A firm that rents out packing cells for seasonal peaks needs an overhead delta robot that picks packed goods from one belt, turns them and sets them down on another. The firm builds its own frames, controls and wiring, so it buys only the mechanics and fits its own braked servo motors. Cells run two shifts a day in dry halls at 5 to 40 °C. They are moved between customers and run by crews who did not set them up, so knocks happen. A knock must not drop the tool onto the goods.

Nothing may need greasing or drip on the packs. Worn joints are changed in the firm's depot, and spares should go in without hand fitting. A suction hose needs fixing points down to the moving end. The robot hangs under a level steel frame, which the firm drills to suit.

This is a premium product: lost hours cost the firm more than the purchase, but price still counts. The maker is a small-batch machine shop. Moulds and casting dies cannot be repaid at this volume, and skilled fitters are few.

| Target or limit | Value |
|---|---|
| Yearly volume | 100 |
| Work space | 1400 mm across, at least 250 mm high |
| Payload with gripper | 12 kg |
| Acceleration with 12 kg | at least 1 g anywhere |
| Turning the tool | endless; 20 N m steady, 50 N m peak |
| Play at the tool | at most ±1.5 mm and 0.6° in all |
| Frame's underside to tool face at the lowest pick | at most 1600 mm |
| Mass without motors | at most 75 kg |
| Main motors, 2 kW | pilot 110, four M8 on 130, shaft 24 x 50 |
| Turning motor, 0.75 kW | pilot 60, four M5 on 75, shaft 14 x 30 |
| Tool face | ISO 9409-1-50-4-M6 |

---

**What the work space asks of the linkage**

I lay out a space 1400 mm across and 300 mm high, 50 more than asked, from 1000 to 1300 mm below the shoulders. The shoulders sit 205 mm from the centre and the platform's axles 128 mm. Arms of 420 mm and rods of 1190 mm reach the worst point: the arm opposite a rim pick must span √(777² + 1300²) = 1515 mm, and has 1610.

At the rim the rods swing sideways by asin(700/1190) = 36°. Metal meets at 47°.

| Choice | Taken | Alternative | Why it loses |
|---|---|---|---|
| Rod length | 1190 mm | 1000 mm | swing grows to asin(700/1000) = 44°, 3° from contact |
| | | 1400 mm | with the arms as they stand for the lowest central pick, the tool hangs 224 mm lower: 1664 mm below the frame, over the limit |
| Turning the tool | telescopic shaft from a fixed motor | motor on the platform | power and encoder cables flex at every pick |
| Rod joints | pinned forks | sprung ball sockets | sockets can pop off in a knock and drop the tool |
| Torque through the telescope | sprung keys in vee grooves | fixed parallel keys | 0.1 mm of wear at 15 mm radius is 0.4° of play, most of the allowance |
| Rod tubes | carbon, 30 x 27 | aluminium, same size | 400 g against 229 g each, so 1 kg more to accelerate |

**Shoulders: torque needed and given**

Centred with level arms, about 7 kg of moving parts and 12 kg of load, lifted at 1 g, need 19 × 2 × 9.81 / 3 × 0.437 = 54 N m per arm (the rods' lean adds 19 mm to the arm's 418), before the inertia of arms and motors. At the lower rim the leverage is far worse, and that sets the gearbox: a bought flange planetary, ratio 35, 150 N m rated and 400 N m peak. The motor may therefore give 400/35 = 11.4 N m at most. The gearbox's own bearings carry the overhung arm.

At peak torque the elbow sees 400/0.42 = 952 N square to the arm. Where the 88 x 85 carbon tube leaves the hub, that is 952 × 0.328 = 312 N m, or 36 MPa of bending; the rods' pull along the arm and to the side comes on top.

A stop plate stands behind each hub, in the arm's own plane. Buffers on the hub meet it at 63° up and 90° down. The work space uses about 32° up to 81° down.

**Rod joints that cannot come off**

Each elbow and each platform boss carries an axle made of two steel forks, drawn together in the middle by one M6 screw. Rod ends swing on 8 mm pins pressed through the forks.

The slotted fork is the weaker one, because the screw's 10.5 mm counterbore runs through its journal. The estimated peak of 2.6 kN acts 20.3 mm from the undercut, so 53 N m on 294 mm³ gives 180 MPa before the notch raises it. That calls for heat-treated alloy steel. A rod in compression buckles at about π² × 70 000 × 13 670 / 1190² = 6.7 kN, taking 70 GPa for the tube.

All these joints run dry in PTFE-lined bushes.

**Turning the tool at any place**

The gearbox for axis 4 has ratio 10 and gives 22 N m rated and 50 N m peak. Two universal joints in phase pass its motion on evenly. At the rim the shaft tilts by atan(700/1007) = 35°, and contact comes at 45.5°. The tilt raises the shaft's peak torque to 50/cos 35° = 61 N m.

The joints stand 1007 to 1483 mm apart in work. The 855 mm shaft slides in a 173 mm acetal bush, and 102 mm still overlap when arms and rods are stretched straight, so the telescope never reaches an outer stop that would pull on its gearbox.

Two laminate keys carry the torque. At 22 N m a flank sees 22 000 / (2 × 15.4) / (8.5 × 153) = 0.55 MPa, and up to 0.67 MPa at full tilt. Springs push the keys into their grooves as they wear.

The payload hangs from the platform through a thin four-point bearing, 170 x 186 x 8. The shaft carries none of it.

**Pieces for a hundred robots a year**

| Pieces | Material | Process | What it asks of the shape |
|---|---|---|---|
| Head plate, brackets, spacers, stop plates | 6061-T6 | milled | flat outlines, holes from few sides |
| Hubs, elbows, tube yoke | 6061-T6 | turned and milled | round spigots or sockets for the tubes |
| Platform, tool flange | 6061-T6 | milled or turned, seats ground | bearing seat open from one side |
| Arm, rod and telescope tubes | carbon fibre epoxy | bought to length | plain round ends, bonded |
| Rod ends, shaft plug | 7075-T6 | turned and milled | bar-sized sections |
| Forks, pins, crosses | 42CrMo4 | turned or milled, ground | round journals and seats; on the forks, an undercut for the wheel |
| Inner shaft | 6063-T6 | extruded, ground | one constant section |
| Guide bush; keys | acetal; phenolic laminate | turned; milled | straight slots |
| Tool lugs | stainless 303 | milled | seat bored last |
| Wiper, vent filter | felt | laser-cut | flat |

An extrusion die is the only shaping tool bought for the robot. Each bonded seat has a 3 mm land at either end that centres the tube, with a 0.2 mm glue gap between. Fixtures set length and twist.

**Bought parts, cables and hoses**

Gearboxes, bearing, carbon tubes, lined bushes, buffers and standard fasteners are bought. The motors stand still, so none of their cables flex. Hubs, elbows and one platform boss have threads for hose clips. The tool flange has a plugged port. Feeding it while the tool turns endlessly needs a rotary union, which is not included.

**Assembly and depot work**

1. Bond arms, rods and telescope halves in their fixtures, and draw the fork pairs together in elbows and platform.
2. Fit the axis 4 gearbox, drive yoke and upper cross to the head plate.
3. Close the tool flange into the platform and hang both with the telescope.
4. Dowel and screw on brackets and stop plates, then fit gearboxes and arms.
5. Slide in the rods, press their pins and fit the circlips.

A rod comes off by removing two circlips and pressing out two pins.

**Check against the brief**

| Target | Verdict |
|---|---|
| Work space | met: 1400 x 300 mm |
| 12 kg at 1 g anywhere | to be tested; 1.6 g estimated at the lower rim |
| Tool torque, endless turning | the gearbox gives 22 and 50 N m; friction on the way to the tool and key life to be tested. The 50 N m peak is missed, as any friction comes off it: before release the gearbox's peak rating must rise by that friction, which may take a larger and dearer one that still bears the telescope's push |
| Play in place, ±1.5 mm | missed by the sum at the lower rim: rod joints give an estimated ±0.55 mm and axle float 0.09; 3 arcmin in the gearboxes shifts a rod by ±0.104 mm (238 mm lever) against ±0.06 from its joints, so adds about 0.55 × 0.104 / 0.06 = 0.95 mm, 1.59 in all. Before release the shoulders need gearboxes of 2 arcmin, which give 1.27 mm |
| Play in angle, 0.6° | met in turning when new: crosses 0.21°, key slots 0.12°, gearbox 0.07°, 0.40° in all with the shaft upright and at most 0.40/cos 35° = 0.49° at full tilt; the platform's tilt from play in the rod joints is to be tested |
| Height | met: 20 + 85 + 1300 + 35 = 1440 mm; the frame needs an opening for the axis 4 gearbox and its motor, which stand on the head plate, and room beside the plate for the arms, whose elbows rise about 150 mm above the frame's underside at the highest picks |
| Mass | 65 kg estimated; to be weighed |
| Motor and tool faces | met: pilots 110 and 60, four M8 on 130, four M5 on 75, shaft bores 24 and 14, at least 3 mm deeper than the shafts reach; tool face four M6 on 50, pilot 31.5 |
| No greasing or drips | dry joints, sealed gearboxes and bearing; seals to be tested |
| Spares without hand fitting | missed in one place: each fork axle needs shims picked for 0.04 mm of float. I therefore sell spare arms and platforms with their axles already shimmed, at a higher price than loose bushes; the firm must still be asked |
| Tool stays on after a knock | rods are pinned; crash strength to be tested |
| Hose fixing points | met: M5 threads on hubs and elbows, M4 on one platform boss |
| Fixing to the frame | met: six M16 screws, two 12 mm dowels |
| Two shifts a day | not shown: life of bushes, gearboxes and bearing is to be worked out from the firm's pick rate, not yet known |
| 5 to 40 °C | to be tested on the telescope's guide |
| Volume of 100 | met: no moulds or casting dies |
| Price | not costed |

All four of these weak spots stay open:

- **Keys.** They are wearing parts. In fast lifts at full tilt they run close to what the laminate bears: 0.67 × 1.4 = 0.94 MPa m/s against about 1. Longer keys or slower lifts must widen that margin before release.
- **Controller.** It must bound the platform's place, since a shoulder's stops guard only their own arm. It must also watch motor torque, because pinned rods do not give way. The firm has yet to take on both.
- **Upward overrun.** Three arms rising together meet the telescope's buffer before their own, with an estimated 3.4 kN. The axis 4 gearbox bears 4.3 kN. What an impact at speed adds is to be worked out, and the stronger gearbox chosen to bear it.
- **Brakes.** If all are released under load, an arm may hit its buffer with an estimated 530 N m, against the 625 N m its gearbox bears in an emergency stop. They are released only with the platform propped. That rule alone does not protect someone under the platform, so a circuit that frees the brakes only while a button is held, and shorts the windings of the freed motors so that they slow the fall, must be agreed with the firm before the first robot is sold; how fast the platform still sinks is to be tested.

Neither the stronger axis 4 gearbox nor the brake-release circuit is in the model yet: it still has the gearbox with 50 N m peak, and it lacks the circuit. Its shoulder gearboxes still have 3 arcmin.

design.py (build123d, millimetres) builds the pieces and their assembly, and ends with product, the parts list, where each made piece names the folder of its shop programs. Its other words: bodies: what moves as one, the first standing still; joins: how the copies of a body hold; joints: a tree, each at 0 in the pose drawn; stops: copies that meet at the end of a range; loops: pins that close a linkage; couples: gears, screws, belts and cables; order: each copy with the way it comes from, and how far; show: about six seconds of the product at work; stands: false if it is held, hung or bolted down; mounted: what a wall, door or bench holds; part_of: the larger machine; carries: the load of its use; yearly: how many are made in a year; spec: the ratings, loads, sizes and flows of such a product; tools: tool points with their payload. Part 1 of 3:

FILE: design.py
"""Four-axis delta picker, 1400 mm work space, 12 kg: the mechanics as sold, up to the motors' clamping hubs."""
import math

from build123d import *


# ---------------------------------------------------------------- skeleton
SHOULDER_R = 205
LEG_ANGLES = (0, 120, 240)
ARM_OUT, ARM_DROP = 418, 41  # shoulder to elbow axle: 420
ROD_L, ROD_SPACING = 1190, 140
PLATFORM_R = 128
UPPER_CROSS_Z = 22  # above the shoulders
LOWER_CROSS_Z = 15  # above the platform's axles
ROD_RUN = SHOULDER_R + ARM_OUT - PLATFORM_R
ROD_LEAN = math.degrees(math.asin(ROD_RUN / ROD_L))
PLATFORM_DROP = ARM_DROP + math.sqrt(ROD_L**2 - ROD_RUN**2)
SHAFT_SPAN = UPPER_CROSS_Z + PLATFORM_DROP - LOWER_CROSS_Z

# ---------------------------------------------------------------- shop standards
LEAD = 0.5  # lead-in chamfer of seats and spigots
FIT = 0.03  # play of pilots, taken off the shaft
RUN = 0.03  # play of journals, ground to f7, in their lined bushes as pressed into H7 seats
SNUG = 0.02  # play of ground pilots in ground seats
PRESS = 0.02  # seats of dowels and pins are reamed this much under
GLUE = 0.4  # epoxy gap on the diameter
LAND_L, LAND_PLAY, LAND_RAMP = 3, 0.06, 1  # a land at either end of the gap centres the tube
TANG_PLAY = 0.06  # of milled tangs in milled slots
PITCH = {4: 0.7, 5: 0.8, 6: 1, 8: 1.25, 10: 1.5, 12: 1.75, 16: 2}
CORE = {4: 3.3, 5: 4.2, 6: 5, 8: 6.8, 10: 8.5, 12: 10.2, 16: 14}
CLEAR = {4: 4.5, 5: 5.5, 6: 6.6, 8: 9, 10: 11, 12: 13.5}
COUNTERBORE = {4: 8, 5: 10, 6: 11, 8: 15, 10: 18, 12: 20}
CAP_HEAD = {4: (7, 3), 5: (8.5, 4), 6: (10, 5), 8: (13, 6), 10: (16, 8), 12: (18, 10)}  # ISO 4762: head, socket
HEX_HEAD = {4: (7, 2.8), 8: (13, 5.3)}  # ISO 4017: across flats, height
SINK_D = 9  # ISO 10642 M4
DRILL_POINT = 140


def polar(r, angle):
    return r * math.cos(math.radians(angle)), r * math.sin(math.radians(angle))


def circle_of(r, count, start=0):
    return [polar(r, start + k * 360 / count) for k in range(count)]


# ---------------------------------------------------------------- head plate (x along an arm, its gearbox toward -y)
PLATE_Z, PLATE_T = 85, 20
LOBE_X, LOBE_SIDE, LOBE_KNEE, LOBE_TIP = 296, 178, 165, 143  # plan outline
NOTCH_X, NOTCH_Y = 194, -48
LOBE_RADII = (80, 35, 15, 12, 15)
FRAME_BOLTS, FRAME_BOLT_D = [(258, -115), (130, -140)], 16  # M16 from the machine frame
FRAME_DOWEL, FRAME_DOWEL_D = (195, -130), 12  # on two lobes
PLATE_CBORE = 11

# ---------------------------------------------------------------- bracket, spacer, stop plate (x, height from the shoulder axis)
BRACKET_Y, BRACKET_T, BRACKET_R = -48, 20, 73
BRACKET_BACK, BRACKET_KNEE, BRACKET_HEEL, BRACKET_HEEL_R = -117, 50, (-105.5, -54), 20
BRACKET_SCREWS, BRACKET_DOWELS = (-106.5, -39, 62), (-67.5, -13)  # in the top edge
EDGE_TAP, EDGE_DRILL = 24, 28
DOWEL_D, DOWEL_L, DOWEL_IN, DOWEL_SEAT = 8, 20, 12, 13
TIE_X, TIE_HEIGHTS, TIE_CBORE = -86, (64.5, 12, -40.5), 12
ZERO_PINS, ZERO_PIN_D, ZERO_PIN_L = [(-54, 63), (46, 60)], 10, (30, 22)
ZERO_HOLE, ZERO_HOLE_D = (21.5, 70.5), 6
STOP_T = 20
STOP_FACE, STOP_TOE, STOP_CREASE, STOP_BROW = -53, -66, 30, (-17, 78.5)
STOP_BACK, STOP_HEEL = -115, (-104, -50)
STOP_RADII = (12, 3, 12)  # crease, toe, heel
STOP_SCREWS, STOP_DOWEL = (-105, -47), -70  # in the top edge
SPACER_W, SPACER_H, SPACER_R = 30, 134, 3
SPACER_T = -BRACKET_Y - STOP_T / 2

# ---------------------------------------------------------------- shoulder gearbox, size 110 (z toward the motor, 0 at the mounting face)
GEAR_PILOT, GEAR_FLANGE, GEAR_FLANGE_T, GEAR_BODY, GEAR_BACK = 110, 145, 8, 116, 41
GEAR_SCREWS = circle_of(135 / 2, 16)
GEAR_THROUGH = [GEAR_SCREWS[11], GEAR_SCREWS[13]]
GEAR_TAP, GEAR_DRILL = 14, 17
GEAR_OUT, GEAR_OUT_D = 29, 80
GEAR_OUT_HOLES = circle_of(63 / 2, 12)  # one dowel, eleven M8
GEAR_NECK, GEAR_END = 88, 84
OUT_RING, OUT_SUN, OUT_PIN, OUT_MESH = 88, 22, 12, (0, 18)  # pitch circles
IN_RING, IN_SUN, IN_PIN, IN_MESH = 72, 12, 10, (43, 57)
MESH_GAP, SEAL_LIP = 0.2, 0.4
INPUT_D, INPUT_END, MOTOR_SHAFT = 30, 122, 24
CLAMP_D, CLAMP_L, CLAMP_SCREW_Y = 53, 22, -20.5
GEAR_FACE, GEAR_NOTCHES = 93, 75  # where the adapter sits; angle of the first notch below it
ADAPTER_W, ADAPTER_CORNER, ADAPTER_L, ADAPTER_BORE = 120, 7, 38, 62
ADAPTER_SPIGOT, ADAPTER_SPIGOT_L = 80, 4
MOTOR_PILOT, MOTOR_PILOT_L, MOTOR_HOLES = 110, 6, circle_of(130 / 2, 4, 45)  # IEC servo flange 110 / 130
MOTOR_TAP, MOTOR_DRILL = 20, 24
ADAPTER_SCREWS, ADAPTER_CBORE, ADAPTER_GRIP = circle_of(53.5, 4, 30), 12, 18
KEY_HOLE_D, KEY_HOLE_Z = 12, INPUT_END - CLAMP_L / 2 - GEAR_FACE  # reaches the clamp screw

# ---------------------------------------------------------------- axis 4 gearbox, size 64 (z up, 0 on the head plate)
SMALL_PILOT, SMALL_FLANGE, SMALL_FLANGE_T, SMALL_BODY = 64, 86, 3.5, 68
SMALL_SEAM, SMALL_BACK, SMALL_OUT, SMALL_OUT_D = 21.5, 56.5, 24.5, 52
SMALL_SCREWS, SMALL_TAP, SMALL_DRILL = circle_of(79 / 2, 8, 15), 11, 14
SMALL_RING, SMALL_SUN, SMALL_PIN, SMALL_MESH = 54, 6, 8, (6, 18)
SMALL_INPUT_D, SMALL_INPUT_END, SMALL_SHAFT = 20, 76, 14
SMALL_CLAMP_D, SMALL_CLAMP_L, SMALL_CLAMP_Y = 34, 14, -12
TOP_W, TOP_L, TOP_TURN = 64, 27, 145
TOP_SPIGOT, TOP_SPIGOT_L, TOP_BORE = 42, 3, 37
TOP_PILOT, TOP_PILOT_L, TOP_HOLES = 60, 3.5, circle_of(75 / 2, 4, 45)  # IEC servo flange 60 / 75
TOP_SCREWS, TOP_GRIP, TOP_TAP, TOP_DRILL = circle_of(25, 4, 45), 17, 12, 15
TOP_KEY_D, TOP_KEY_Z = 6, SMALL_INPUT_END - SMALL_CLAMP_L / 2 - SMALL_BACK

# ---------------------------------------------------------------- upper arm (x outward from the shoulder)
ARM_D, ARM_BORE, ARM_START, ARM_END = 88, 85, 90, 383
COLLAR_D, SPIGOT_L = 86, 45
HUB_W, HUB_CONE = 88, ((46, 62.3), (86, 43))
HUB_POCKET, HUB_WEB_Y, HUB_HOLLOW, HUB_HOLLOW_X = 78, -27, 76, 70
HUB_VENT, HUB_VENT_X = 40, 30  # opens the tube's air to the pocket
HUB_SEAT_Y = BRACKET_Y - BRACKET_T + GEAR_OUT
CLIP_HOLES, CLIP_TAP, CLIP_DRILL = [(60, 20), (60, -20)], 10, 13
BUFFER_X, BUFFER_D, BUFFER_H, BUFFER_STUD, BUFFER_TAP, BUFFER_DRILL = 35, 30, 9, 10, 12, 15
COVER_D, COVER_T, COVER_SKIRT, COVER_WALL, COVER_WEB, COVER_PRESS = 82, 2.5, 6, 2, 5, 0.09
ELBOW_SLANT, ELBOW_BACK, ELBOW_CHIN, ELBOW_FLARE_Z, ELBOW_FLARE_R = 21, -21, -47, -30, 10  # x from the elbow axle
ELBOW_HOLLOW_R, ELBOW_DOME_X, ELBOW_VEE_Z, ELBOW_VEE, ELBOW_VEE_R, ELBOW_BLEND = 38, -38, -30.5, 17, 25, 8
ELBOW_CLIP_X, ELBOW_CLIP_TAP = -26, 12
ELBOW_RIB_R, ELBOW_RIB_Z = 6, 34  # under the clip's thread; its roots take the hollow's blend
ELBOW_EDGE = 1.5  # round the mouth and the ends of the boss

# ---------------------------------------------------------------- rod joints (y along the axle, 0 at the pin)
BOSS_R, BOSS_L = 15, 100
AXLE_BUSH = (16, 18, 12, 24)  # bore, outside, length, flange
EYE_BUSH = (8, 10, 5.5, 15)
EAR_BUSH = (10, 12, 9, 18)
BUSH_FLANGE_T = 1
BUSH_LEAD = BUSH_FLANGE_T  # chamfer of each seat under the flange, which clears the bush's bend
SHIM, SHIM_T, SHIM_PLAY = (19, 26), 0.3, 0.02  # DIN 988, clear of the undercut; picked at assembly to leave that much float at either end
FORK_W, FORK_H, FORK_FLOOR, FORK_EDGE = 26, 22, -15, 0.8
FORK_BACK = BOSS_L / 2 + BUSH_FLANGE_T + SHIM_PLAY + SHIM_T - ROD_SPACING / 2
# Each steel fork is one piece with its half of the axle. Its rod bends it to and fro, so its web is rounded into the ears and into the journal.
FORK_ROOT_R = 2  # in the corners of the gap
JOURNAL_D, JOURNAL_END, SHANK_D = AXLE_BUSH[0] - RUN, -33, 15.6
UNDERCUT_R, UNDERCUT_T = 1.6, 0.2  # at the journal's shoulder
# The halves meet in the axle's middle, where it is bent least: 17 N m, with 1.2 kN of pull. A pilot centres them, a tang clocks them,
# and they butt on the two lands beside it, far from the neutral axis: with 9 kN in the screw these lift only at 36 N m.
AXLE_MID, TANG_W, TANG_L, TANG_ROOM, TANG_LEAD = -ROD_SPACING / 2, 9, 4, 0.5, 0.3
PILOT_D, PILOT_L, PILOT_SEAT = 8.5, 7, 9
FORK_CBORE_D, FORK_SCREW_Y, AXLE_TAP, AXLE_DRILL = 10.5, -41, 19, 23
EYE_T, EYE_R, EYE_PLAY = 10, 14, 0.05
FORK_GAP = EYE_T + 2 * (BUSH_FLANGE_T + EYE_PLAY)
ROD_D, ROD_BORE, ROD_START, ROD_SPIGOT, ROD_HOLLOW, ROD_HOLLOW_L = 30, 27, 44, 35, 21, 30
EYE_TAPER, EYE_NOTCH, EYE_NOTCH_END, EYE_BLEND = (30, 42), (-2, 27), 39, 5.5
# The pin is pressed into both ears, up to its head on the side toward the robot's axis; a circlip secures its outer end.
# So a rod has 4 x RUN = 0.12 of play: +-0.2 at the tool in the middle of the work space, +-0.55 at its lower rim, where the axles' float adds 0.09.
# At rest the weight of platform and tool takes that play up, always to the same side.
ROD_PIN_D, ROD_PIN_L, ROD_PIN_HEAD, ROD_PIN_CENTRE = EYE_BUSH[0] - RUN, 28.5, (13, 1.5), (5.3, 60)  # ground between centres
CLIP_GROOVE, CLIP_SLOT, CLIP_T, CLIP_B, CLIP_LUG, CLIP_EYE, CLIP_GAP = 7.6, 0.9, 0.8, 1.5, (2.4, 3.2), 1.2, 1.8  # DIN 471, 8 x 0.8

# ---------------------------------------------------------------- universal joints (0 at the cross)
CROSS_W, CROSS_H, CROSS_CORNER, CROSS_SPAN, CROSS_NECK, CROSS_BORE = 43, 20, 9.5, 27, 18, 16
CROSS_SEAT = 21
# Ears that are dowelled on may stand 0.05 out of line: over the 66 between their bushes, that takes 0.006 of a bush's play.
CROSS_PIN_D = EAR_BUSH[0] - RUN
END_PLAY = 0.1
EAR_IN = CROSS_SPAN + END_PLAY + BUSH_FLANGE_T
EAR_T, EAR_W = 11, 20
EAR_OUT = EAR_IN + EAR_T
PIN_HEAD_D, PIN_HEAD_H, PIN_HEAD_GAP, PIN_THREAD_L, PIN_SOCKET, PIN_SOCKET_L, PIN_SOCKET_DRILL = 16, 2, 0.4, 12, 5, 4, 5.5
YOKE_TOP = PLATE_Z + PLATE_T - SMALL_OUT - UPPER_CROSS_Z
YOKE_D, YOKE_T, YOKE_ROOT, YOKE_TAPER_END = 2 * EAR_OUT, 12.5, 21.5, 12
YOKE_SPIGOT, YOKE_SPIGOT_L, YOKE_CBORE = 20, 3, 5.5
YOKE_DOWEL, *YOKE_SCREWS = circle_of(31.5 / 2, 8, 22.5)  # the gearbox's output, ISO 9409-1-31.5-7-M5
YOKE_DOWEL_D = 5
PEG_D, PEG_L, PEG_IN = 4, 12, 7  # small dowels
PEG_SEAT, PEG_SOCKET = PEG_IN + 1, PEG_L - PEG_IN + 1
BLOCK_W, BLOCK_H, BLOCK_TOP, EAR_ROOT_R = 59, 24, -35, 3.2
EAR_BOLT_X, EAR_PEG_X, EAR_TAP, EAR_DRILL = 16, 6, 16, 19.5
BLOCK_MID, PLUG_TANG_L = BLOCK_TOP - BLOCK_H / 2, BLOCK_H - 1
PLUG_TANG, PLUG_TANG_R, PLUG_L, PLUG_TAP = (27, 16), 5.5, 50, 12
# The tang's two flats run on into a slot across the shaft's end, so block and shaft are clocked by the same faces:
# the two universal joints stand in phase within 0.1 deg, and the tool's angle errs by 0.04 deg at most.
TENON_H, PLUG_PLAY = 6, 0.2  # play of the plug's lands in the extruded bore
PLUG_NOTCH_X, PLUG_NOTCH_D = 12.5, 17  # room for the shaft's ribs
PLUG_ROUND_H = 8  # under the tenon the plug is a full round, which carries the torque out to its bonded flanks
SHAFT_SLOT_H = TENON_H + PLUG_ROUND_H  # the slot takes the ribs away that far; the notches' floors stop on them

# ---------------------------------------------------------------- telescope
SHAFT_D, SHAFT_WALL, SHAFT_L, SHAFT_LINE = 40, 2.5, 855, (1.2, 0.5)  # ground to h7
KEYWAY_R, KEYWAY_LEAN, RIB_BLEND = 9, 10, 0.6  # a steep vee at either side: its floor, and the lean of each flank
KEYWAY_SLOPE = math.tan(math.radians(KEYWAY_LEAN))
TUBE_D, TUBE_BORE, TUBE_FOOT, TUBE_L = 68, 65, 49, 660  # heights from the lower cross
SLEEVE_D, SLEEVE_FOOT, SLEEVE_TOP, COLLAR_EDGE = 76, 678, 809, 2
BAND_D, BAND_FOOT, BAND_TOP, BAND_TAPER = 80, 754, 777, 4
CAP_RIM_D, CAP_RIM_T = 67, 3  # flush in the sleeve's top
CAP_FOOT, CAP_BORE, CAP_LIP, CAP_MOUTH, CAP_PLAY = 630, 45, 2, 42, 0.05
CAP_TAIL_D, CAP_TAIL_TOP = 64, TUBE_FOOT + TUBE_L + 2  # clear of the carbon tube
WIPER_T, WIPER_ROOM, WIPER_LIP = 4, 3.4, 0.6
GUIDE_FOOT, GUIDE_TOP = CAP_FOOT + 1, SLEEVE_TOP - CAP_LIP - WIPER_ROOM  # the bush alone guides the shaft
SLIDE_PLAY = 0.2  # as turned: the press fit, the shaft's hard coat and warmth each take some of it
# Each key floats in its slot, and three springs press it into its vee with 24 N: it gives way to warmth and follows 0.35 of wear on each flank; the pair drags 40 N.
# Torque does not drive it out, as it then binds in its slot at any friction over 0.06; the springs' seat stands behind it in any case.
# A flank bears on 8.5 x 153 mm: 0.55 MPa at the rated 22 N m, so 0.4 MPa m/s in a traverse at 0.73 m/s and 0.8 in a lift at 1.4; the laminate bears about 1.
# Axis 4 has 0.21 deg of play in the crosses (4 x RUN / 33), 0.12 in the keys' slots and 0.07 in the gearbox.
KEY_Z, KEY_L, KEY_W, KEY_WEAR, KEY_OUT, KEY_ROOM = 718, 160, 10, 2, 29.6, 0.4
KEY_IN, KEYWAY_FLOOR = KEYWAY_R + KEY_WEAR, KEY_W - 2 * (SHAFT_D / 2 - KEYWAY_R) * KEYWAY_SLOPE
SPRING_D, SPRING_WIRE, SPRING_COILS, SPRING_FREE, SPRING_POCKET, SPRING_PLACES = 5, 0.6, 9, 17, (5.5, 11), (-55, 0, 55)
SEAT_W, SEAT_T = KEY_W - KEY_ROOM, 2  # a strip in the slot's mouth, which lies against the bore of sleeve and tube
SEAT_IN = math.sqrt(TUBE_BORE**2 - SEAT_W**2) / 2 - SEAT_T
SPRING_FOOT = KEY_OUT - SPRING_POCKET[1]
SPRING_FITTED = SEAT_IN - SPRING_FOOT
LOCK_Z, LOCK_D, LOCK_HOLES = 764, 16, (5, 2, 3)
LOCK_RIM, LOCK_ANGLE, LOCK_L, LOCK_THREAD, LOCK_PITCH, LOCK_RELIEF, LOCK_CLEAR = 1, 60, 16, 10, 1, (8.6, 2), 10.5
FITTING_TOP, FITTING_BELLY_Z, FITTING_WAIST_Z, FITTING_DS = 85, 41, 17, (75, 87)
FITTING_UNDER, FITTING_ARCH, FITTING_ARCH_R, FITTING_VENT = 37, (30, 39), 12, 24
FITTING_FLOOR, FILTER_D = 46, 38
# Downward the telescope outlasts the linkage: with arms and rods stretched out, 102 mm of the shaft are still in the guide, and nothing pulls on axis 4.
# The arms' own buffers are the stop there. The pin in the shaft's end only keeps the tube on once the platform is unpinned.
SPAN_MOST = UPPER_CROSS_Z - LOWER_CROSS_Z + math.sqrt((math.hypot(ARM_OUT, ARM_DROP) + ROD_L) ** 2 - (SHOULDER_R - PLATFORM_R) ** 2)  # 1615 between the crosses
KEEP_SPAN, KEEP_PIN, KEEP_PIN_Z, KEEP_GROOVE = 1620, (3, 26), 8, (3.5, 4.5)  # it runs in a groove in each key's nose
# Three arms that rise together push the telescope home first. At peak torque they press its buffer with 3.4 kN; the axis 4 gearbox bears 4.3 kN.
CUSHION_D, CUSHION_L, STRIKER_T = 60, 30, 4
SHAFT_END = BLOCK_TOP - BLOCK_H - SHAFT_L
SLIDE_IN = SHAFT_SPAN + SHAFT_END - (FITTING_FLOOR + CUSHION_L + STRIKER_T)  # 994 between the crosses; the work space takes 1007 to 1483
SLIDE_OUT = math.floor(SPAN_MOST - SHAFT_SPAN)

# ---------------------------------------------------------------- platform (0 at the axles' height)
RING_D, RING_BORE, RING_FOOT, RING_BLEND = 212, 182, -27, 16
NOSE_OUT, NOSE_BOW = 20.5, 300  # beyond the axle; radius in plan
RING_CLIPS, RING_PEGS = [(105, 20), (105, -20)], [(105, 11), (105, -11)]  # on the third boss
RING_CLIP_TAP, RING_CLIP_DRILL, RING_PEG_D, RING_PEG_L = 8, 10.5, 3, 5
BEARING_BORE, BEARING_D, BEARING_B, BEARING_BALL, BEARING_TOP = 170, 186, 8, 4, -6  # metric thin section series of 8 x 8
BEARING_SEAT, BEARING_JOURNAL = BEARING_D + FIT, BEARING_BORE - FIT  # H7 and g6; both rings are clamped endwise
BEARING_NIP = 0.15  # retainer and clamp ring land on the bearing this much before they close
FLANGE_TOP, RETAINER_Z = BEARING_TOP - BEARING_NIP, RING_FOOT - BEARING_NIP
RETAINER_D, RETAINER_T, RETAINER_SCREWS = 209, 4, circle_of(98.5, 9, 20)
RETAINER_TAP, RETAINER_DRILL = 10, 12.5
CLAMP_RING, CLAMP_RING_T, CLAMP_RING_SCREWS = (144, 175), 6, circle_of(78, 15, 90)
FLANGE_FLOOR, FLANGE_UNDER, FLANGE_FACE = -12, -20, -35
TOOL_BOSS, TOOL_PILOT, TOOL_PILOT_L, TOOL_HOLES = 63, 31.5, 6, circle_of(25, 4, 45)  # ISO 9409-1-50-4-M6
TOOL_DOWEL, TOOL_DOWEL_D, TOOL_DOWEL_L, TOOL_TAP, TOOL_DRILL = (0, 25), 6, 7, 12, 15
PORT_D, PORT_PITCH, PORT_L, PORT_SOCKET, PORT_SINK = 20, 1.5, 10, 10, 3  # DIN 906, screwed in from the tool's side
EAR_POCKET, EAR_POCKET_R, EAR_POCKET_Y, EAR_POCKET_L = (26, 38), 6, 31.5, 10  # room for the tube yoke's ears
WINDOWS, WINDOW_D = circle_of(54, 4, 45), 28
LUG_W, LUG_OUT, LUG_FLARE = 22, 55, ((52, 2), (55, -7))
LUG_ROOT_Z, LUG_SCREWS, LUG_PEGS, LUG_TAP, LUG_DRILL = 5.5, (37, 49.5), [(43, 7), (43, -7)], 9.5, 11.5


# ================================================================ features
def section(*points):
    """A half section (radius, height), to be revolved about Z."""
    return Face(Wire.make_polygon([(r, 0, z) for r, z in points]))


def at(origin, z, x=None):
    return Location(Plane(origin, x_dir=x, z_dir=z))


def point_of(d):
    return d / 2 / math.tan(math.radians(DRILL_POINT / 2))


class Bore(BasePartObject):
    """A hole from z = 0 downward, with a lead-in at either mouth, or a drill's point."""

    def __init__(self, d, depth, lead=0.0, far_lead=0.0, point=False):
        r = d / 2
        mouth = [(r + lead, 0), (r, -lead)] if lead else [(r, 0)]
        foot = [(r, far_lead - depth), (r + far_lead, -depth)] if far_lead else [(r, -depth)]
        cutter = section((0, 0), *mouth, *foot, (0, -depth - point * point_of(d)))
        super().__init__(Solid.revolve(cutter, 360, Axis.Z), mode=Mode.SUBTRACT)


class Tapped(BasePartObject):
    """A blind tapped hole from z = 0 downward, drilled deeper than its thread."""

    def __init__(self, d, depth, drilled):
        r, core = d / 2, CORE[d] / 2
        cutter = section((0, 0), (r, 0), (r, -depth), (core, -depth), (core, -drilled), (0, -drilled - point_of(CORE[d])))
        super().__init__(Solid.revolve(cutter, 360, Axis.Z), mode=Mode.SUBTRACT)


def on(z, points):
    """Hole places on a face that looks up."""
    return Locations(*[(x, y, z) for x, y in points])


def under(z, points):
    """Hole places on a face that looks down."""
    return Locations(*[at((x, y, z), (0, 0, -1)) for x, y in points])


def round_corners(sketch, corners):
    for point, radius in corners:
        fillet(sketch.vertices().sort_by_distance((*point, 0))[0], radius)


def tangent_from(point, centre, radius, side):
    """Where a line from the point touches the circle."""
    dx, dy = point[0] - centre[0], point[1] - centre[1]
    x, y = polar(radius, math.degrees(math.atan2(dy, dx) + side * math.acos(radius / math.hypot(dx, dy))))
    return centre[0] + x, centre[1] + y


def glue_seat(d, start, end, side, ramp=LAND_RAMP, play=LAND_PLAY):
    """Radii and places along a bonded seat for a tube's face of diameter d: land, epoxy gap, land. side: -1 for a spigot, 1 for a socket."""
    land, gap, step = (d + side * play) / 2, (d + side * GLUE) / 2, math.copysign(1, end - start)
    first, last = start + step * LAND_L, end - step * LAND_L
    return [(land, start), (land, first), (gap, first + step * ramp), (gap, last - step * ramp), (land, last), (land, end)]


def round_legs(points, angles=LEG_ANGLES):
    """Points of the first leg, repeated on the others."""
    return [tuple(Vector(x, y).rotate(Axis.Z, a))[:2] for a in angles for x, y in points]


UP = (Align.CENTER, Align.CENTER, Align.MIN)
DOWN = (Align.CENTER, Align.CENTER, Align.MAX)

# ================================================================ head
PLATE_SCREWS = round_legs([(SHOULDER_R + x, BRACKET_Y - BRACKET_T / 2) for x in BRACKET_SCREWS] + [(SHOULDER_R + x, 0) for x in STOP_SCREWS])
PLATE_DOWELS = round_legs([(SHOULDER_R + x, BRACKET_Y - BRACKET_T / 2) for x in BRACKET_DOWELS] + [(SHOULDER_R + STOP_DOWEL, 0)])
PLATE_BOLTS, PLATE_FRAME_DOWELS = round_legs(FRAME_BOLTS), round_legs([FRAME_DOWEL], LEG_ANGLES[:2])


def make_head_plate():
    notch_end = 2 * LOBE_SIDE - NOTCH_X * math.sqrt(3)  # where the notch meets the next lobe's side
    corners = round_legs([(LOBE_KNEE, -LOBE_SIDE), (LOBE_X, -LOBE_TIP), (LOBE_X, NOTCH_Y), (NOTCH_X, NOTCH_Y), (NOTCH_X, notch_end)])
    with BuildPart() as plate:
        with BuildSketch() as plan:
            Polygon(*corners, align=None)
            round_corners(plan, zip(corners, LOBE_RADII * len(LEG_ANGLES)))
        extrude(amount=PLATE_T)
        with on(PLATE_T, [(0, 0)]):
            Bore(SMALL_PILOT, PLATE_T, LEAD)
        with on(PLATE_T, SMALL_SCREWS):
            Tapped(4, SMALL_TAP, SMALL_DRILL)
        with on(PLATE_T, PLATE_SCREWS):
            Bore(CLEAR[10], PLATE_T)
            Bore(COUNTERBORE[10], PLATE_CBORE)
        with on(PLATE_T, PLATE_DOWELS):
            Bore(DOWEL_D, PLATE_T, LEAD, LEAD)
        with on(PLATE_T, PLATE_BOLTS):
            Bore(FRAME_BOLT_D, PLATE_T)
        with on(PLATE_T, PLATE_FRAME_DOWELS):
            Bore(FRAME_DOWEL_D, PLATE_T, LEAD)
    return plate.part


def make_bracket():
    """Lies flat: y is up in the robot, z = 0 is the face toward the arm."""
    with BuildPart() as bracket:
        with BuildSketch() as side:
            with BuildLine():
                chin = tangent_from(BRACKET_HEEL, (0, 0), BRACKET_R, 1)
                Polyline((BRACKET_R, 0), (BRACKET_R, PLATE_Z), (BRACKET_BACK, PLATE_Z), (BRACKET_BACK, BRACKET_KNEE), BRACKET_HEEL, chin)
                ThreePointArc(chin, (0, -BRACKET_R), (BRACKET_R, 0))
            make_face()
            round_corners(side, [(BRACKET_HEEL, BRACKET_HEEL_R)])
        extrude(amount=BRACKET_T)
        with on(BRACKET_T, [(0, 0)]):
            Bore(GEAR_PILOT, BRACKET_T, LEAD)
        with on(BRACKET_T, [p for p in GEAR_SCREWS if p not in GEAR_THROUGH]):
            Tapped(5, GEAR_TAP, GEAR_DRILL)
        with on(BRACKET_T, GEAR_THROUGH):
            Bore(5, BRACKET_T)
        with on(BRACKET_T, [(TIE_X, h) for h in TIE_HEIGHTS]):
            Bore(CLEAR[12], BRACKET_T)
            Bore(COUNTERBORE[12], TIE_CBORE)
        with on(BRACKET_T, ZERO_PINS):
            Bore(ZERO_PIN_D - PRESS, BRACKET_T, LEAD)
        with on(BRACKET_T, [ZERO_HOLE]):
            Bore(ZERO_HOLE_D, BRACKET_T)
        with Locations(*[at((x, PLATE_Z, BRACKET_T / 2), (0, 1, 0)) for x in BRACKET_SCREWS]):
            Tapped(10, EDGE_TAP, EDGE_DRILL)
        with Locations(*[at((x, PLATE_Z, BRACKET_T / 2), (0, 1, 0)) for x in BRACKET_DOWELS]):
            Bore(DOWEL_D - PRESS, DOWEL_SEAT, LEAD, point=True)
    return bracket.part


def make_spacer():
    with BuildPart() as spacer:
        with BuildSketch():
            RectangleRounded(SPACER_W, SPACER_H, SPACER_R)
        extrude(amount=SPACER_T)
        with on(SPACER_T, [(0, h - TIE_HEIGHTS[1]) for h in TIE_HEIGHTS]):
            Bore(CLEAR[12], SPACER_T)
    return spacer.part


def make_stop_plate():
    """Stands behind the hub; its foot stops the arm going down, its slanted edge going up."""
    crease, toe = (STOP_FACE, STOP_CREASE), (STOP_FACE, STOP_TOE)
    with BuildPart() as plate:
        with BuildSketch() as side:
            Polygon((STOP_BROW[0], PLATE_Z), (STOP_BACK, PLATE_Z), (STOP_BACK, BRACKET_KNEE), STOP_HEEL, toe, crease, STOP_BROW, align=None)
            round_corners(side, zip((crease, toe, STOP_HEEL), STOP_RADII))
        extrude(amount=STOP_T)
        with on(STOP_T, [(TIE_X, h) for h in TIE_HEIGHTS]):
            Bore(12, STOP_T)
        with Locations(*[at((x, PLATE_Z, STOP_T / 2), (0, 1, 0)) for x in STOP_SCREWS]):
            Tapped(10, EDGE_TAP, EDGE_DRILL)
        with Locations(at((STOP_DOWEL, PLATE_Z, STOP_T / 2), (0, 1, 0))):
            Bore(DOWEL_D - PRESS, DOWEL_SEAT, LEAD, point=True)
    return plate.part


def make_motor_adapter():
    with BuildPart() as adapter:
        with BuildSketch() as face:
            Rectangle(ADAPTER_W, ADAPTER_W)
            chamfer(face.vertices(), ADAPTER_CORNER)
        extrude(amount=ADAPTER_L)
        Cylinder((ADAPTER_SPIGOT - FIT) / 2, ADAPTER_SPIGOT_L, align=DOWN)
        chamfer(adapter.edges().group_by(Axis.Z)[0], LEAD)
        with on(ADAPTER_L, [(0, 0)]):
            Bore(MOTOR_PILOT, MOTOR_PILOT_L, LEAD)
            Bore(ADAPTER_BORE, ADAPTER_L + ADAPTER_SPIGOT_L)
        with on(ADAPTER_L, MOTOR_HOLES):
            Tapped(8, MOTOR_TAP, MOTOR_DRILL)
        with on(ADAPTER_L, ADAPTER_SCREWS):
            Bore(CLEAR[6], ADAPTER_L)
            Bore(ADAPTER_CBORE, ADAPTER_L - ADAPTER_GRIP)
        with Locations(at((ADAPTER_W / 2, CLAMP_SCREW_Y, KEY_HOLE_Z), (1, 0, 0))):
            Bore(KEY_HOLE_D, ADAPTER_W / 2)
    return adapter.part


def make_top_adapter():
    with BuildPart() as adapter:
        Box(TOP_W, TOP_W, TOP_L, align=UP)
        Cylinder((TOP_SPIGOT - FIT) / 2, TOP_SPIGOT_L, align=DOWN)
        chamfer(adapter.edges().group_by(Axis.Z)[0], LEAD)
        with on(TOP_L, [(0, 0)]):
            Bore(TOP_PILOT, TOP_PILOT_L, LEAD)
            Bore(TOP_BORE, TOP_L + TOP_SPIGOT_L)
        with on(TOP_L, TOP_HOLES):
            Tapped(5, TOP_TAP, TOP_DRILL)
        with on(TOP_L, TOP_SCREWS):
            Bore(CLEAR[4], TOP_L)
            Bore(COUNTERBORE[4], TOP_L - TOP_GRIP)
        with Locations(at((TOP_W / 2, SMALL_CLAMP_Y, TOP_KEY_Z), (1, 0, 0))):
            Bore(TOP_KEY_D, TOP_W / 2)
    return adapter.part


def make_ring(bore, outside, length):
    with BuildPart() as ring:
        Cylinder(outside / 2, length, align=UP)
        Cylinder(bore / 2, length, align=UP, mode=Mode.SUBTRACT)
    return ring.part


def make_bearing(bore, outside, width):
    """Both rings, with the step of the cage on either side."""
    wall = (outside - bore) / 2
    with BuildPart() as bearing:
        Cylinder(outside / 2, width, align=UP)
        Cylinder(bore / 2, width, align=UP, mode=Mode.SUBTRACT)
        with BuildSketch(Plane.XZ):
            with Locations(((bore + wall) / 2, 0), ((bore + wall) / 2, width)):
                Rectangle(wall / 2.5, width / 4)
        revolve(axis=Axis.Z, mode=Mode.SUBTRACT)
    return bearing.part


def make_seal(bore, outside, width):
    """A lip seal, open toward +z."""
    r, big = bore / 2, outside / 2
    with BuildPart() as seal:
        revolve(section((r, 0), (big, 0), (big, width), (big - 1.5, width), (big - 1.5, 1.5), (r + 2, 1.5), (r + 2, width - 1), (r - SEAL_LIP, width - 2), (r + 1, 1.5)), Axis.Z)
    return seal.part


def planet_places(ring, sun):
    return circle_of((ring + sun) / 4, 3, 90)


def make_planet(ring, sun, pin, mesh):
    return make_ring(pin + FIT, (ring - sun) / 2 - MESH_GAP, mesh[1] - mesh[0])


def make_gearbox_housing():
    pilot, neck = (GEAR_PILOT - FIT) / 2, (GEAR_NECK - FIT) / 2
    with BuildPart() as housing:
        revolve(section((50, -BRACKET_T), (pilot - 1, -BRACKET_T), (pilot, 1 - BRACKET_T), (pilot, 0), (GEAR_FLANGE / 2, 0), (GEAR_FLANGE / 2, GEAR_FLANGE_T),
                        (GEAR_BODY / 2, GEAR_FLANGE_T), (GEAR_BODY / 2, GEAR_BACK), (neck, GEAR_BACK), (neck, GEAR_BACK + 8), (neck - 1, GEAR_BACK + 9), (neck - 1, GEAR_END),
                        (23.5, GEAR_END), (23.5, 77), (27.5, 77), (27.5, 62), (IN_RING / 2, 62), (IN_RING / 2, 33), (42, 33), (42, 32), (45, 32), (45, 22),
                        (OUT_RING / 2, 22), (OUT_RING / 2, -1), (47, -1), (47, -2), (50, -2)), Axis.Z)
        with on(GEAR_FLANGE_T, GEAR_SCREWS):
            Bore(CLEAR[5], GEAR_FLANGE_T)
    return housing.part


def make_gearbox_input_housing():
    with BuildPart() as housing:
        revolve(section((GEAR_NECK / 2, GEAR_BACK), (GEAR_BODY / 2, GEAR_BACK), (GEAR_BODY / 2, GEAR_FACE), (ADAPTER_SPIGOT / 2, GEAR_FACE),
                        (ADAPTER_SPIGOT / 2, GEAR_END + 1), (GEAR_NECK / 2, GEAR_END + 1)), Axis.Z)
        with Locations((0, 0, GEAR_FACE - 8)):
            with PolarLocations(GEAR_BODY / 2, 4, GEAR_NOTCHES):
                Box(12, 12, 12, mode=Mode.SUBTRACT)
        with on(GEAR_FACE, ADAPTER_SCREWS):
            Tapped(6, 14, 17)
    return housing.part


def make_gearbox_output():
    """Output flange and planet carrier."""
    face = (GEAR_OUT_D - FIT) / 2
    with BuildPart() as output:
        revolve(section((0, -GEAR_OUT), (face - LEAD, -GEAR_OUT), (face, LEAD - GEAR_OUT), (face, -0.5), (0, -0.5)), Axis.Z)
        revolve(section((9 + FIT, 18.5), (38, 18.5), (38, 22), (35 - FIT / 2, 22), (35 - FIT / 2, 32), (9 + FIT, 32)), Axis.Z)
        with on(-1, planet_places(OUT_RING, OUT_SUN)):
            Cylinder(OUT_PIN / 2, 20, align=UP)
        with on(-1, circle_of(30, 3, 30)):
            Cylinder(7, 20, align=UP)
        with under(-GEAR_OUT, GEAR_OUT_HOLES[1:]):
            Tapped(8, 16, 20)
        with under(-GEAR_OUT, GEAR_OUT_HOLES[:1]):
            Bore(DOWEL_D, DOWEL_IN, LEAD)
    return output.part


def make_gearbox_stage():
    """Carrier of the first stage with the sun of the second."""
    sun = (OUT_SUN - MESH_GAP) / 2
    with BuildPart() as stage:
        revolve(section((0, OUT_MESH[0]), (sun, OUT_MESH[0]), (sun, OUT_MESH[1]), (9, OUT_MESH[1]), (9, 33), (31, 33), (31, IN_MESH[0] - 0.5), (0, IN_MESH[0] - 0.5)), Axis.Z)
        with on(IN_MESH[0] - 1, planet_places(IN_RING, IN_SUN)):
            Cylinder(IN_PIN / 2, 15.5, align=UP)
        with on(IN_MESH[1] + 0.5, planet_places(IN_RING, IN_SUN)):
            Cylinder(IN_PIN / 2 + 2, 1.5, align=UP)
    return stage.part


def make_input(sun, mesh, d, start, end, motor_shaft, depth, clamp_d, clamp_l, screw_y, screw):
    """Sun pinion, hollow shaft and slit clamping ring with its screw."""
    sun, r = (sun - MESH_GAP) / 2, (d - FIT) / 2
    with BuildPart() as shaft:
        revolve(section((0, mesh[0]), (sun, mesh[0]), (sun, start), (r, start), (r, end - clamp_l), (clamp_d / 2, end - clamp_l), (clamp_d / 2, end),
                        (r + 0.6, end), (r, end - 2), (r - 0.6, end), (0, end)), Axis.Z)
        with on(end, [(0, 0)]):
            Bore(motor_shaft, depth, LEAD)
        with Locations((0, -clamp_d / 2, end)):
            Box(2, clamp_d - motor_shaft + 2, clamp_l, align=DOWN, mode=Mode.SUBTRACT)
        with Locations(at((clamp_d / 2, screw_y, end - clamp_l / 2), (1, 0, 0))):
            Bore(CAP_HEAD[screw][0] + 1, clamp_d / 2 - screw / 2 - 2)
        with Locations(at((-screw, screw_y, end - clamp_l / 2), (1, 0, 0))):
            Cylinder(screw / 2, 2 * screw, align=UP)
        with BuildSketch(Plane.YZ.offset(screw / 2 + 2)):
            with Locations((screw_y, end - clamp_l / 2)):
                Circle(CAP_HEAD[screw][0] / 2)
                RegularPolygon(CAP_HEAD[screw][1] / 2, 6, major_radius=False, mode=Mode.SUBTRACT)
        extrude(amount=screw)
    return shaft.part


def make_small_housing():
    pilot = (SMALL_PILOT - FIT) / 2
    with BuildPart() as housing:
        revolve(section((26, -19), (pilot - 0.5, -19), (pilot - 0.5, -7.5), (pilot, -7), (pilot, 0), (SMALL_FLANGE / 2, 0), (SMALL_FLANGE / 2, SMALL_FLANGE_T),
                        (35.3, SMALL_FLANGE_T), (35.3, 9.5), (SMALL_BODY / 2, 15), (SMALL_BODY / 2, SMALL_SEAM), (SMALL_RING / 2, SMALL_SEAM),
                        (SMALL_RING / 2, 2), (24.5, 2), (24.5, 1), (26, 1)), Axis.Z)
        with on(SMALL_FLANGE_T, SMALL_SCREWS):
            Bore(CLEAR[4], SMALL_FLANGE_T)
    return housing.part


def make_small_input_housing():
    with BuildPart() as housing:
        revolve(section((24, SMALL_SEAM), (SMALL_BODY / 2, SMALL_SEAM), (SMALL_BODY / 2, SMALL_BACK), (TOP_SPIGOT / 2, SMALL_BACK), (TOP_SPIGOT / 2, 52),
                        (16, 52), (16, 36), (14, 36), (14, 33), (24, 33)), Axis.Z)
        with Locations((0, 0, SMALL_BACK - 5)):
            with PolarLocations(SMALL_BODY / 2, 4, 45 - TOP_TURN):
                Box(7, 5.5, 8, mode=Mode.SUBTRACT)
        with on(SMALL_BACK, TOP_SCREWS):
            Tapped(4, 10, 13)
    return housing.part


def make_small_output():
    r = 20 - FIT / 2
    with BuildPart() as output:
        revolve(section((0, -SMALL_OUT), (SMALL_OUT_D / 2, -SMALL_OUT), (SMALL_OUT_D / 2, -19.5), (r, -19.5), (r, 1), (22, 1), (22, 2.5), (25, 2.5), (25, 5.5), (0, 5.5)), Axis.Z)
        with on(5, planet_places(SMALL_RING, SMALL_SUN)):
            Cylinder(SMALL_PIN / 2, 13.5, align=UP)
        with on(SMALL_MESH[1] + 0.5, planet_places(SMALL_RING, SMALL_SUN)):
            Cylinder(SMALL_PIN / 2 + 2, 1.5, align=UP)
        with under(-SMALL_OUT, [(0, 0)]):
            Bore(YOKE_SPIGOT, YOKE_SPIGOT_L + 1, LEAD)
        with under(-SMALL_OUT, YOKE_SCREWS):
            Tapped(5, 11, 14)
        with under(-SMALL_OUT, [YOKE_DOWEL]):
            Bore(YOKE_DOWEL_D, PEG_SOCKET)
    return output.part


# ================================================================ upper arm
def about_x(*points):
    """A half section (x, radius), to be revolved about X."""
    return Face(Wire.make_polygon([(x, r, 0) for x, r in points]))


HUB_SPIGOT = glue_seat(ARM_BORE, ARM_START, ARM_START + SPIGOT_L - 1, -1)
ELBOW_SPIGOT = glue_seat(ARM_BORE, ARM_END - ARM_OUT, ARM_END - ARM_OUT - SPIGOT_L + 1, -1, ramp=0)


def hub_side():
    with BuildSketch(Plane.XZ) as side:
        Circle(HUB_W / 2)
        Rectangle(ARM_START + SPIGOT_L, HUB_W, align=(Align.MIN, Align.CENTER))
    return side.sketch

def make_hub():
    """A square block, round at the back, whose corners are turned off toward the tube."""
    half, spigot, end, side = HUB_W / 2, (ARM_BORE - LAND_PLAY) / 2, ARM_START + SPIGOT_L, hub_side()
    with BuildPart() as hub:
        extrude(side, amount=half, both=True)
        revolve(about_x((-HUB_W, 0), (-HUB_W, HUB_CONE[0][1]), *HUB_CONE, (ARM_START, COLLAR_D / 2), *[(x, r) for r, x in HUB_SPIGOT], (end, spigot - 1), (end, 0)),
                Axis.X, mode=Mode.INTERSECT)
        with Locations(at((end, 0, 0), (1, 0, 0))):
            Bore(HUB_HOLLOW, end - HUB_HOLLOW_X)
            Bore(HUB_VENT, end - HUB_VENT_X)
        with Locations(at((0, half, 0), (0, 1, 0))):
            Bore(HUB_POCKET, half - HUB_WEB_Y, LEAD)
        with Locations(at((0, -half, 0), (0, -1, 0))):
            Bore(GEAR_OUT_D, half + HUB_SEAT_Y, LEAD)
        with Locations(*[at((x, HUB_SEAT_Y, z), (0, -1, 0)) for x, z in GEAR_OUT_HOLES[1:]]):
            Bore(CLEAR[8], HUB_WEB_Y - HUB_SEAT_Y)
        with Locations(*[at((x, HUB_SEAT_Y, z), (0, -1, 0)) for x, z in GEAR_OUT_HOLES[:1]]):
            Bore(DOWEL_D - PRESS, HUB_WEB_Y - HUB_SEAT_Y, LEAD)
        with Locations(*[at((x, half, z), (0, 1, 0)) for x, z in CLIP_HOLES]):
            Tapped(5, CLIP_TAP, CLIP_DRILL)
        with Locations(*[at((BUFFER_X, 0, s * half), (0, 0, s)) for s in (1, -1)]):
            Tapped(6, BUFFER_TAP, BUFFER_DRILL)
    return hub.part


def make_hub_cover():
    """Pressed into the hub; the thread takes a screw to pull it."""
    skirt = (HUB_POCKET + COVER_PRESS) / 2
    with BuildPart() as cover:
        revolve(section((0, COVER_T), (COVER_D / 2 - LEAD, COVER_T), (COVER_D / 2, COVER_T - LEAD), (COVER_D / 2, 0), (skirt, 0), (skirt, LEAD - COVER_SKIRT), (skirt - LEAD, -COVER_SKIRT),
                        (skirt - COVER_WALL, -COVER_SKIRT), (skirt - COVER_WALL, COVER_T - COVER_WEB), (0, COVER_T - COVER_WEB)), Axis.Z)
        with on(COVER_T, [(0, 0)]):
            Bore(5, COVER_WEB)
    return cover.part


def make_buffer():
    with BuildPart() as buffer:
        Cylinder(BUFFER_D / 2, BUFFER_H, align=UP)
        Cylinder(3, BUFFER_STUD, align=DOWN)
    return buffer.part


def elbow_hollow_outline():
    """What bounds the round hollow, seen from the arm's end: a vee over the cross bore, and a rib under the crown."""
    rise = 2 * ELBOW_HOLLOW_R * math.tan(math.radians(ELBOW_VEE))
    wide = 2 * ELBOW_HOLLOW_R
    with BuildSketch(Plane.YZ) as vee:
        Polygon((0, ELBOW_VEE_Z), (wide, ELBOW_VEE_Z + rise), (wide, wide), (-wide, wide), (-wide, ELBOW_VEE_Z + rise), align=None)
        round_corners(vee, [((0, ELBOW_VEE_Z), ELBOW_VEE_R)])
        with Locations((0, wide)):
            SlotOverall(2 * (wide - ELBOW_RIB_Z), 2 * ELBOW_RIB_R, rotation=90, mode=Mode.SUBTRACT)
    return vee.sketch


def make_elbow_hollow():
    with BuildPart() as hollow:
        with BuildSketch():
            with BuildLine():
                Polyline((ELBOW_DOME_X - ELBOW_HOLLOW_R, 0), (2 * BOSS_R, 0), (2 * BOSS_R, ELBOW_HOLLOW_R), (ELBOW_DOME_X, ELBOW_HOLLOW_R))
                CenterArc((ELBOW_DOME_X, 0), ELBOW_HOLLOW_R, 90, 90)
            make_face()
        revolve(axis=Axis.X)
        extrude(elbow_hollow_outline(), amount=BOSS_L, both=True, mode=Mode.INTERSECT)
        for within in (lambda box: box.max.Z < 0, lambda box: box.min.Z > ELBOW_RIB_Z - 1):  # the vee, then the rib
            faces = [f for f in hollow.faces() if within(f.bounding_box())]
            creases = [e for f in faces for e in f.edges() if sum(e in g.edges() for g in faces) == 1 and e.center().X < 2 * BOSS_R - 1]
            fillet(creases, ELBOW_BLEND)
    return hollow.part


def elbow_front():
    """Seen from the arm's end: the ring flares down to the boss."""
    cheek = tangent_from((BOSS_L / 2, ELBOW_FLARE_Z), (0, 0), COLLAR_D / 2, 1)
    with BuildSketch(Plane.YZ.offset(ELBOW_BACK)) as front:
        with BuildLine():
            Polyline(cheek, (BOSS_L / 2, ELBOW_FLARE_Z), (BOSS_L / 2, -BOSS_L), (-BOSS_L / 2, -BOSS_L), (-BOSS_L / 2, ELBOW_FLARE_Z), (-cheek[0], cheek[1]))
            ThreePointArc((-cheek[0], cheek[1]), (0, COLLAR_D / 2), cheek)
        make_face()
        round_corners(front, [((s * BOSS_L / 2, ELBOW_FLARE_Z), ELBOW_FLARE_R) for s in (1, -1)])
    return front.sketch


def elbow_side():
    """Seen along the axle: the slanted mouth runs into the boss."""
    nose = (polar(BOSS_R, ELBOW_SLANT)[0], polar(BOSS_R, ELBOW_SLANT)[1] - ARM_DROP)
    brow = (nose[0] - (BOSS_L - nose[1]) * math.tan(math.radians(ELBOW_SLANT)), BOSS_L)
    chin = tangent_from((ELBOW_BACK, ELBOW_CHIN), (0, -ARM_DROP), BOSS_R, 1)
    with BuildSketch(Plane.XZ) as side:
        with BuildLine():
            Polyline(nose, brow, (-ARM_OUT, BOSS_L), (-ARM_OUT, ELBOW_CHIN), (ELBOW_BACK, ELBOW_CHIN), chin)
            ThreePointArc(chin, (0, -ARM_DROP - BOSS_R), nose)
        make_face()
    return side.sketch


def make_elbow():
    """x = 0 over the cross bore, on the tube's axis."""
    start, ring, spigot = ARM_END - ARM_OUT, COLLAR_D / 2, (ARM_BORE - LAND_PLAY) / 2
    front, side, hollow = elbow_front(), elbow_side(), make_elbow_hollow()
    with BuildPart() as elbow:
        extrude(front, amount=2 * BOSS_R - ELBOW_BACK, dir=(1, 0, 0))
        extrude(side, amount=BOSS_L, both=True, mode=Mode.INTERSECT)
        across = elbow.edges().filter_by(Axis.X) + elbow.edges().filter_by(Axis.Y)
        fillet([e for e in elbow.edges() - across if e.center().X > ELBOW_BACK + 1], ELBOW_EDGE)
        end = start - SPIGOT_L
        revolve(about_x((ELBOW_BACK, 0), (ELBOW_BACK, ring), (start, ring), *[(x, r) for r, x in ELBOW_SPIGOT], (end, spigot - 1), (end, 0)), Axis.X)
        add(hollow, mode=Mode.SUBTRACT)
        with Locations(at((0, BOSS_L / 2, -ARM_DROP), (0, 1, 0))):
            Bore(AXLE_BUSH[1], BOSS_L, BUSH_LEAD, BUSH_LEAD)
        with Locations((ELBOW_CLIP_X, 0, ring)):
            Bore(5, ELBOW_CLIP_TAP)
    return elbow.part


# ================================================================ rod joints
def fork_side():
    with BuildSketch(Plane.YZ) as side:
        Circle(FORK_H / 2)
        Rectangle(-FORK_BACK, FORK_H, align=(Align.MAX, Align.CENTER))
    return side.sketch


def fork_shank(*tip):
    """Half section of undercut, journal and shank; tip: its points from the shank's end to the axis."""
    journal, shank = JOURNAL_D / 2, SHANK_D / 2
    centre = journal - UNDERCUT_T + UNDERCUT_R
    root = (journal, FORK_BACK - UNDERCUT_R - math.sqrt(UNDERCUT_R**2 - (centre - journal) ** 2))
    with BuildSketch() as half:
        with BuildLine():
            ThreePointArc((centre, FORK_BACK), (journal - UNDERCUT_T, FORK_BACK - UNDERCUT_R), root)
            Polyline(root, (journal, JOURNAL_END), (shank, JOURNAL_END - 1), *tip, (0, FORK_BACK), (centre, FORK_BACK))
        make_face()
    return half.sketch


def fork_blank(*tip):
    """What both forks of an axle share. The pin lies along x, the shank points to -y."""
    side, shank = fork_side(), fork_shank(*tip)
    with BuildPart() as fork:
        extrude(side, amount=FORK_W / 2, both=True)
        chamfer([e for k in (0, -1) for e in fork.faces().sort_by(Axis.X)[k].edges()], FORK_EDGE)
        revolve(shank, Axis.Y)
        with BuildSketch():
            with Locations((0, FORK_FLOOR)):
                RectangleRounded(FORK_GAP, FORK_W + FORK_H, FORK_ROOT_R, align=(Align.CENTER, Align.MIN))
        extrude(amount=FORK_H, both=True, mode=Mode.SUBTRACT)
        with Locations(at((FORK_W / 2, 0, 0), (1, 0, 0))):
            Bore(ROD_PIN_D - PRESS, FORK_W, LEAD, LEAD)
    return fork.part


SLOT_FLOOR, TANG_END = AXLE_MID + TANG_L + TANG_ROOM, AXLE_MID - TANG_L
PILOT_END = TANG_END - PILOT_L


def make_slotted_fork():
    """Takes the other fork's tang and pilot, and the screw that draws the two together."""
    shank, slot = SHANK_D / 2, TANG_W / 2
    blank = fork_blank((shank, AXLE_MID + TANG_LEAD), (shank - TANG_LEAD, AXLE_MID), (0, AXLE_MID))
    flank = [(AXLE_MID, slot + TANG_LEAD), (AXLE_MID + TANG_LEAD, slot), (SLOT_FLOOR, slot)]
    with BuildPart() as fork:
        add(blank)
        with BuildSketch(Plane.YZ):
            Polygon(*flank, *[(y, -z) for y, z in flank[::-1]], align=None)
        extrude(amount=SHANK_D, both=True, mode=Mode.SUBTRACT)
        with Locations(at((0, SLOT_FLOOR, 0), (0, -1, 0))):
            Bore(PILOT_D, PILOT_SEAT)
        with Locations(at((0, 0, 0), (0, 1, 0))):
            Bore(CLEAR[6], -AXLE_MID)
            Bore(FORK_CBORE_D, -FORK_SCREW_Y)
    return fork.part


def make_tang_fork():
    shank, pilot = SHANK_D / 2, (PILOT_D - SNUG) / 2
    blank = fork_blank((shank, TANG_END + LEAD), (shank - LEAD, TANG_END), (pilot, TANG_END), (pilot, PILOT_END + TANG_LEAD), (pilot - TANG_LEAD, PILOT_END), (0, PILOT_END))
    with BuildPart() as fork:
        add(blank)
        with Locations(*[at((0, AXLE_MID, s * (TANG_W - FIT) / 2), (0, 0, s), (s, 0, 0)) for s in (1, -1)]):
            Box(2 * SHANK_D, SHANK_D, SHANK_D, align=(Align.CENTER, Align.MAX, Align.MIN), mode=Mode.SUBTRACT)
        with Locations(at((0, PILOT_END, 0), (0, -1, 0))):
            Tapped(6, AXLE_TAP, AXLE_DRILL)
    return fork.part


ROD_SEAT = glue_seat(ROD_BORE, ROD_START, ROD_START + ROD_SPIGOT - 1, -1)


def rod_end_side():
    """Eye and neck seen along the pin: notched on the side toward the boss."""
    r, tail = ROD_D / 2 + 1, ROD_START + ROD_SPIGOT
    throat = (EYE_NOTCH[0], math.sqrt(EYE_R**2 - EYE_NOTCH[0] ** 2))
    with BuildSketch(Plane.YZ) as side:
        Circle(EYE_R)
        Polygon((EYE_R, 0), (EYE_R, EYE_TAPER[0]), (r, EYE_TAPER[1]), (r, tail), (-r, tail), (-r, EYE_NOTCH_END), EYE_NOTCH, (EYE_NOTCH[0], 0), align=None)
        round_corners(side, [(throat, EYE_BLEND), (EYE_NOTCH, EYE_BLEND)])
    return side.sketch


def rod_end_edge():
    """The blade seen edge on, widening to the tube."""
    t, r, tail = EYE_T / 2, ROD_D / 2 + 1, ROD_START + ROD_SPIGOT
    flank = [(t, -ROD_D), (t, EYE_TAPER[0]), (r, EYE_TAPER[1]), (r, tail)]
    with BuildSketch(Plane.XZ) as edge:
        Polygon(*flank, *[(-x, z) for x, z in flank[::-1]], align=None)
        round_corners(edge, [((s * t, EYE_TAPER[0]), EYE_BLEND) for s in (1, -1)])
    return edge.sketch


def make_rod_end():
    """The pin lies along x, the spigot points to +z."""
    spigot, tail = (ROD_BORE - LAND_PLAY) / 2, ROD_START + ROD_SPIGOT
    side, edge = rod_end_side(), rod_end_edge()
    with BuildPart() as end:
        revolve(section((0, -EYE_R - 1), (ROD_D / 2, -EYE_R - 1), (ROD_D / 2, ROD_START), *ROD_SEAT, (spigot - 1, tail), (0, tail)), Axis.Z)
        extrude(side, amount=ROD_D, both=True, mode=Mode.INTERSECT)
        extrude(edge, amount=ROD_D, both=True, mode=Mode.INTERSECT)
        with on(tail, [(0, 0)]):
            Bore(ROD_HOLLOW, ROD_HOLLOW_L, point=True)
        with Locations(at((EYE_T / 2, 0, 0), (1, 0, 0))):
            Bore(EYE_BUSH[1], EYE_T, BUSH_LEAD, BUSH_LEAD)
    return end.part


def make_rod_pin():
    """z = 0 is the underside of its head."""
    r, groove, head, back = ROD_PIN_D / 2, CLIP_GROOVE / 2, ROD_PIN_HEAD[0] / 2, -ROD_PIN_HEAD[1]
    mouth = ROD_PIN_CENTRE[0] / 2
    deep = mouth / math.tan(math.radians(ROD_PIN_CENTRE[1] / 2))
    with BuildPart() as pin:
        revolve(section((0, back + deep), (mouth, back), (head - LEAD, back), (head, back + LEAD), (head, 0), (r, 0), (r, FORK_W), (groove, FORK_W), (groove, FORK_W + CLIP_SLOT),
                        (r, FORK_W + CLIP_SLOT), (r, ROD_PIN_L - LEAD), (r - LEAD, ROD_PIN_L), (mouth, ROD_PIN_L), (0, ROD_PIN_L - deep)), Axis.Z)
        fillet(pin.edges().filter_by(GeomType.CIRCLE).filter_by_position(Axis.Z, 0, 0).sort_by(SortBy.RADIUS)[0], LEAD)
    return pin.part


def make_bush(bore, outside, length, flange):
    """As pressed in: it is sold oversize, and takes both its diameters from its H7 seat. The flange's underside lies on z = 0."""
    r, foot = outside / 2, BUSH_FLANGE_T - length
    with BuildPart() as bush:
        revolve(section((bore / 2, foot), (r - 0.25, foot), (r, foot + 0.6), (r, 0), (flange / 2, 0), (flange / 2, BUSH_FLANGE_T), (bore / 2 + 0.5, BUSH_FLANGE_T), (bore / 2, BUSH_FLANGE_T - 0.5)), Axis.Z)
    return bush.part


# ================================================================ universal joints
CROSS_WAYS = [(1, 0, 0), (0, 1, 0), (-1, 0, 0), (0, -1, 0)]


def make_cross():
    with BuildPart() as cross:
        with BuildSketch() as plan:
            Rectangle(CROSS_W, CROSS_W)
            chamfer(plan.vertices(), CROSS_CORNER)
        extrude(amount=CROSS_H / 2, both=True)
        ends = [at(Vector(way) * CROSS_SPAN, way) for way in CROSS_WAYS]
        with Locations(*ends):
            Cylinder(CROSS_NECK / 2, CROSS_SPAN - CROSS_W / 2, align=DOWN)
            Bore(CROSS_PIN_D + SNUG / 2, CROSS_SPAN - CROSS_SEAT, LEAD)
            Bore(8, CROSS_SPAN - CROSS_BORE / 2 + 2)
        Cylinder(CROSS_BORE / 2, CROSS_H, mode=Mode.SUBTRACT)
    return cross.part


PIN_JOURNAL_L = EAR_OUT + PIN_HEAD_GAP - CROSS_SEAT
PIN_RELIEF = (6.2, 2)
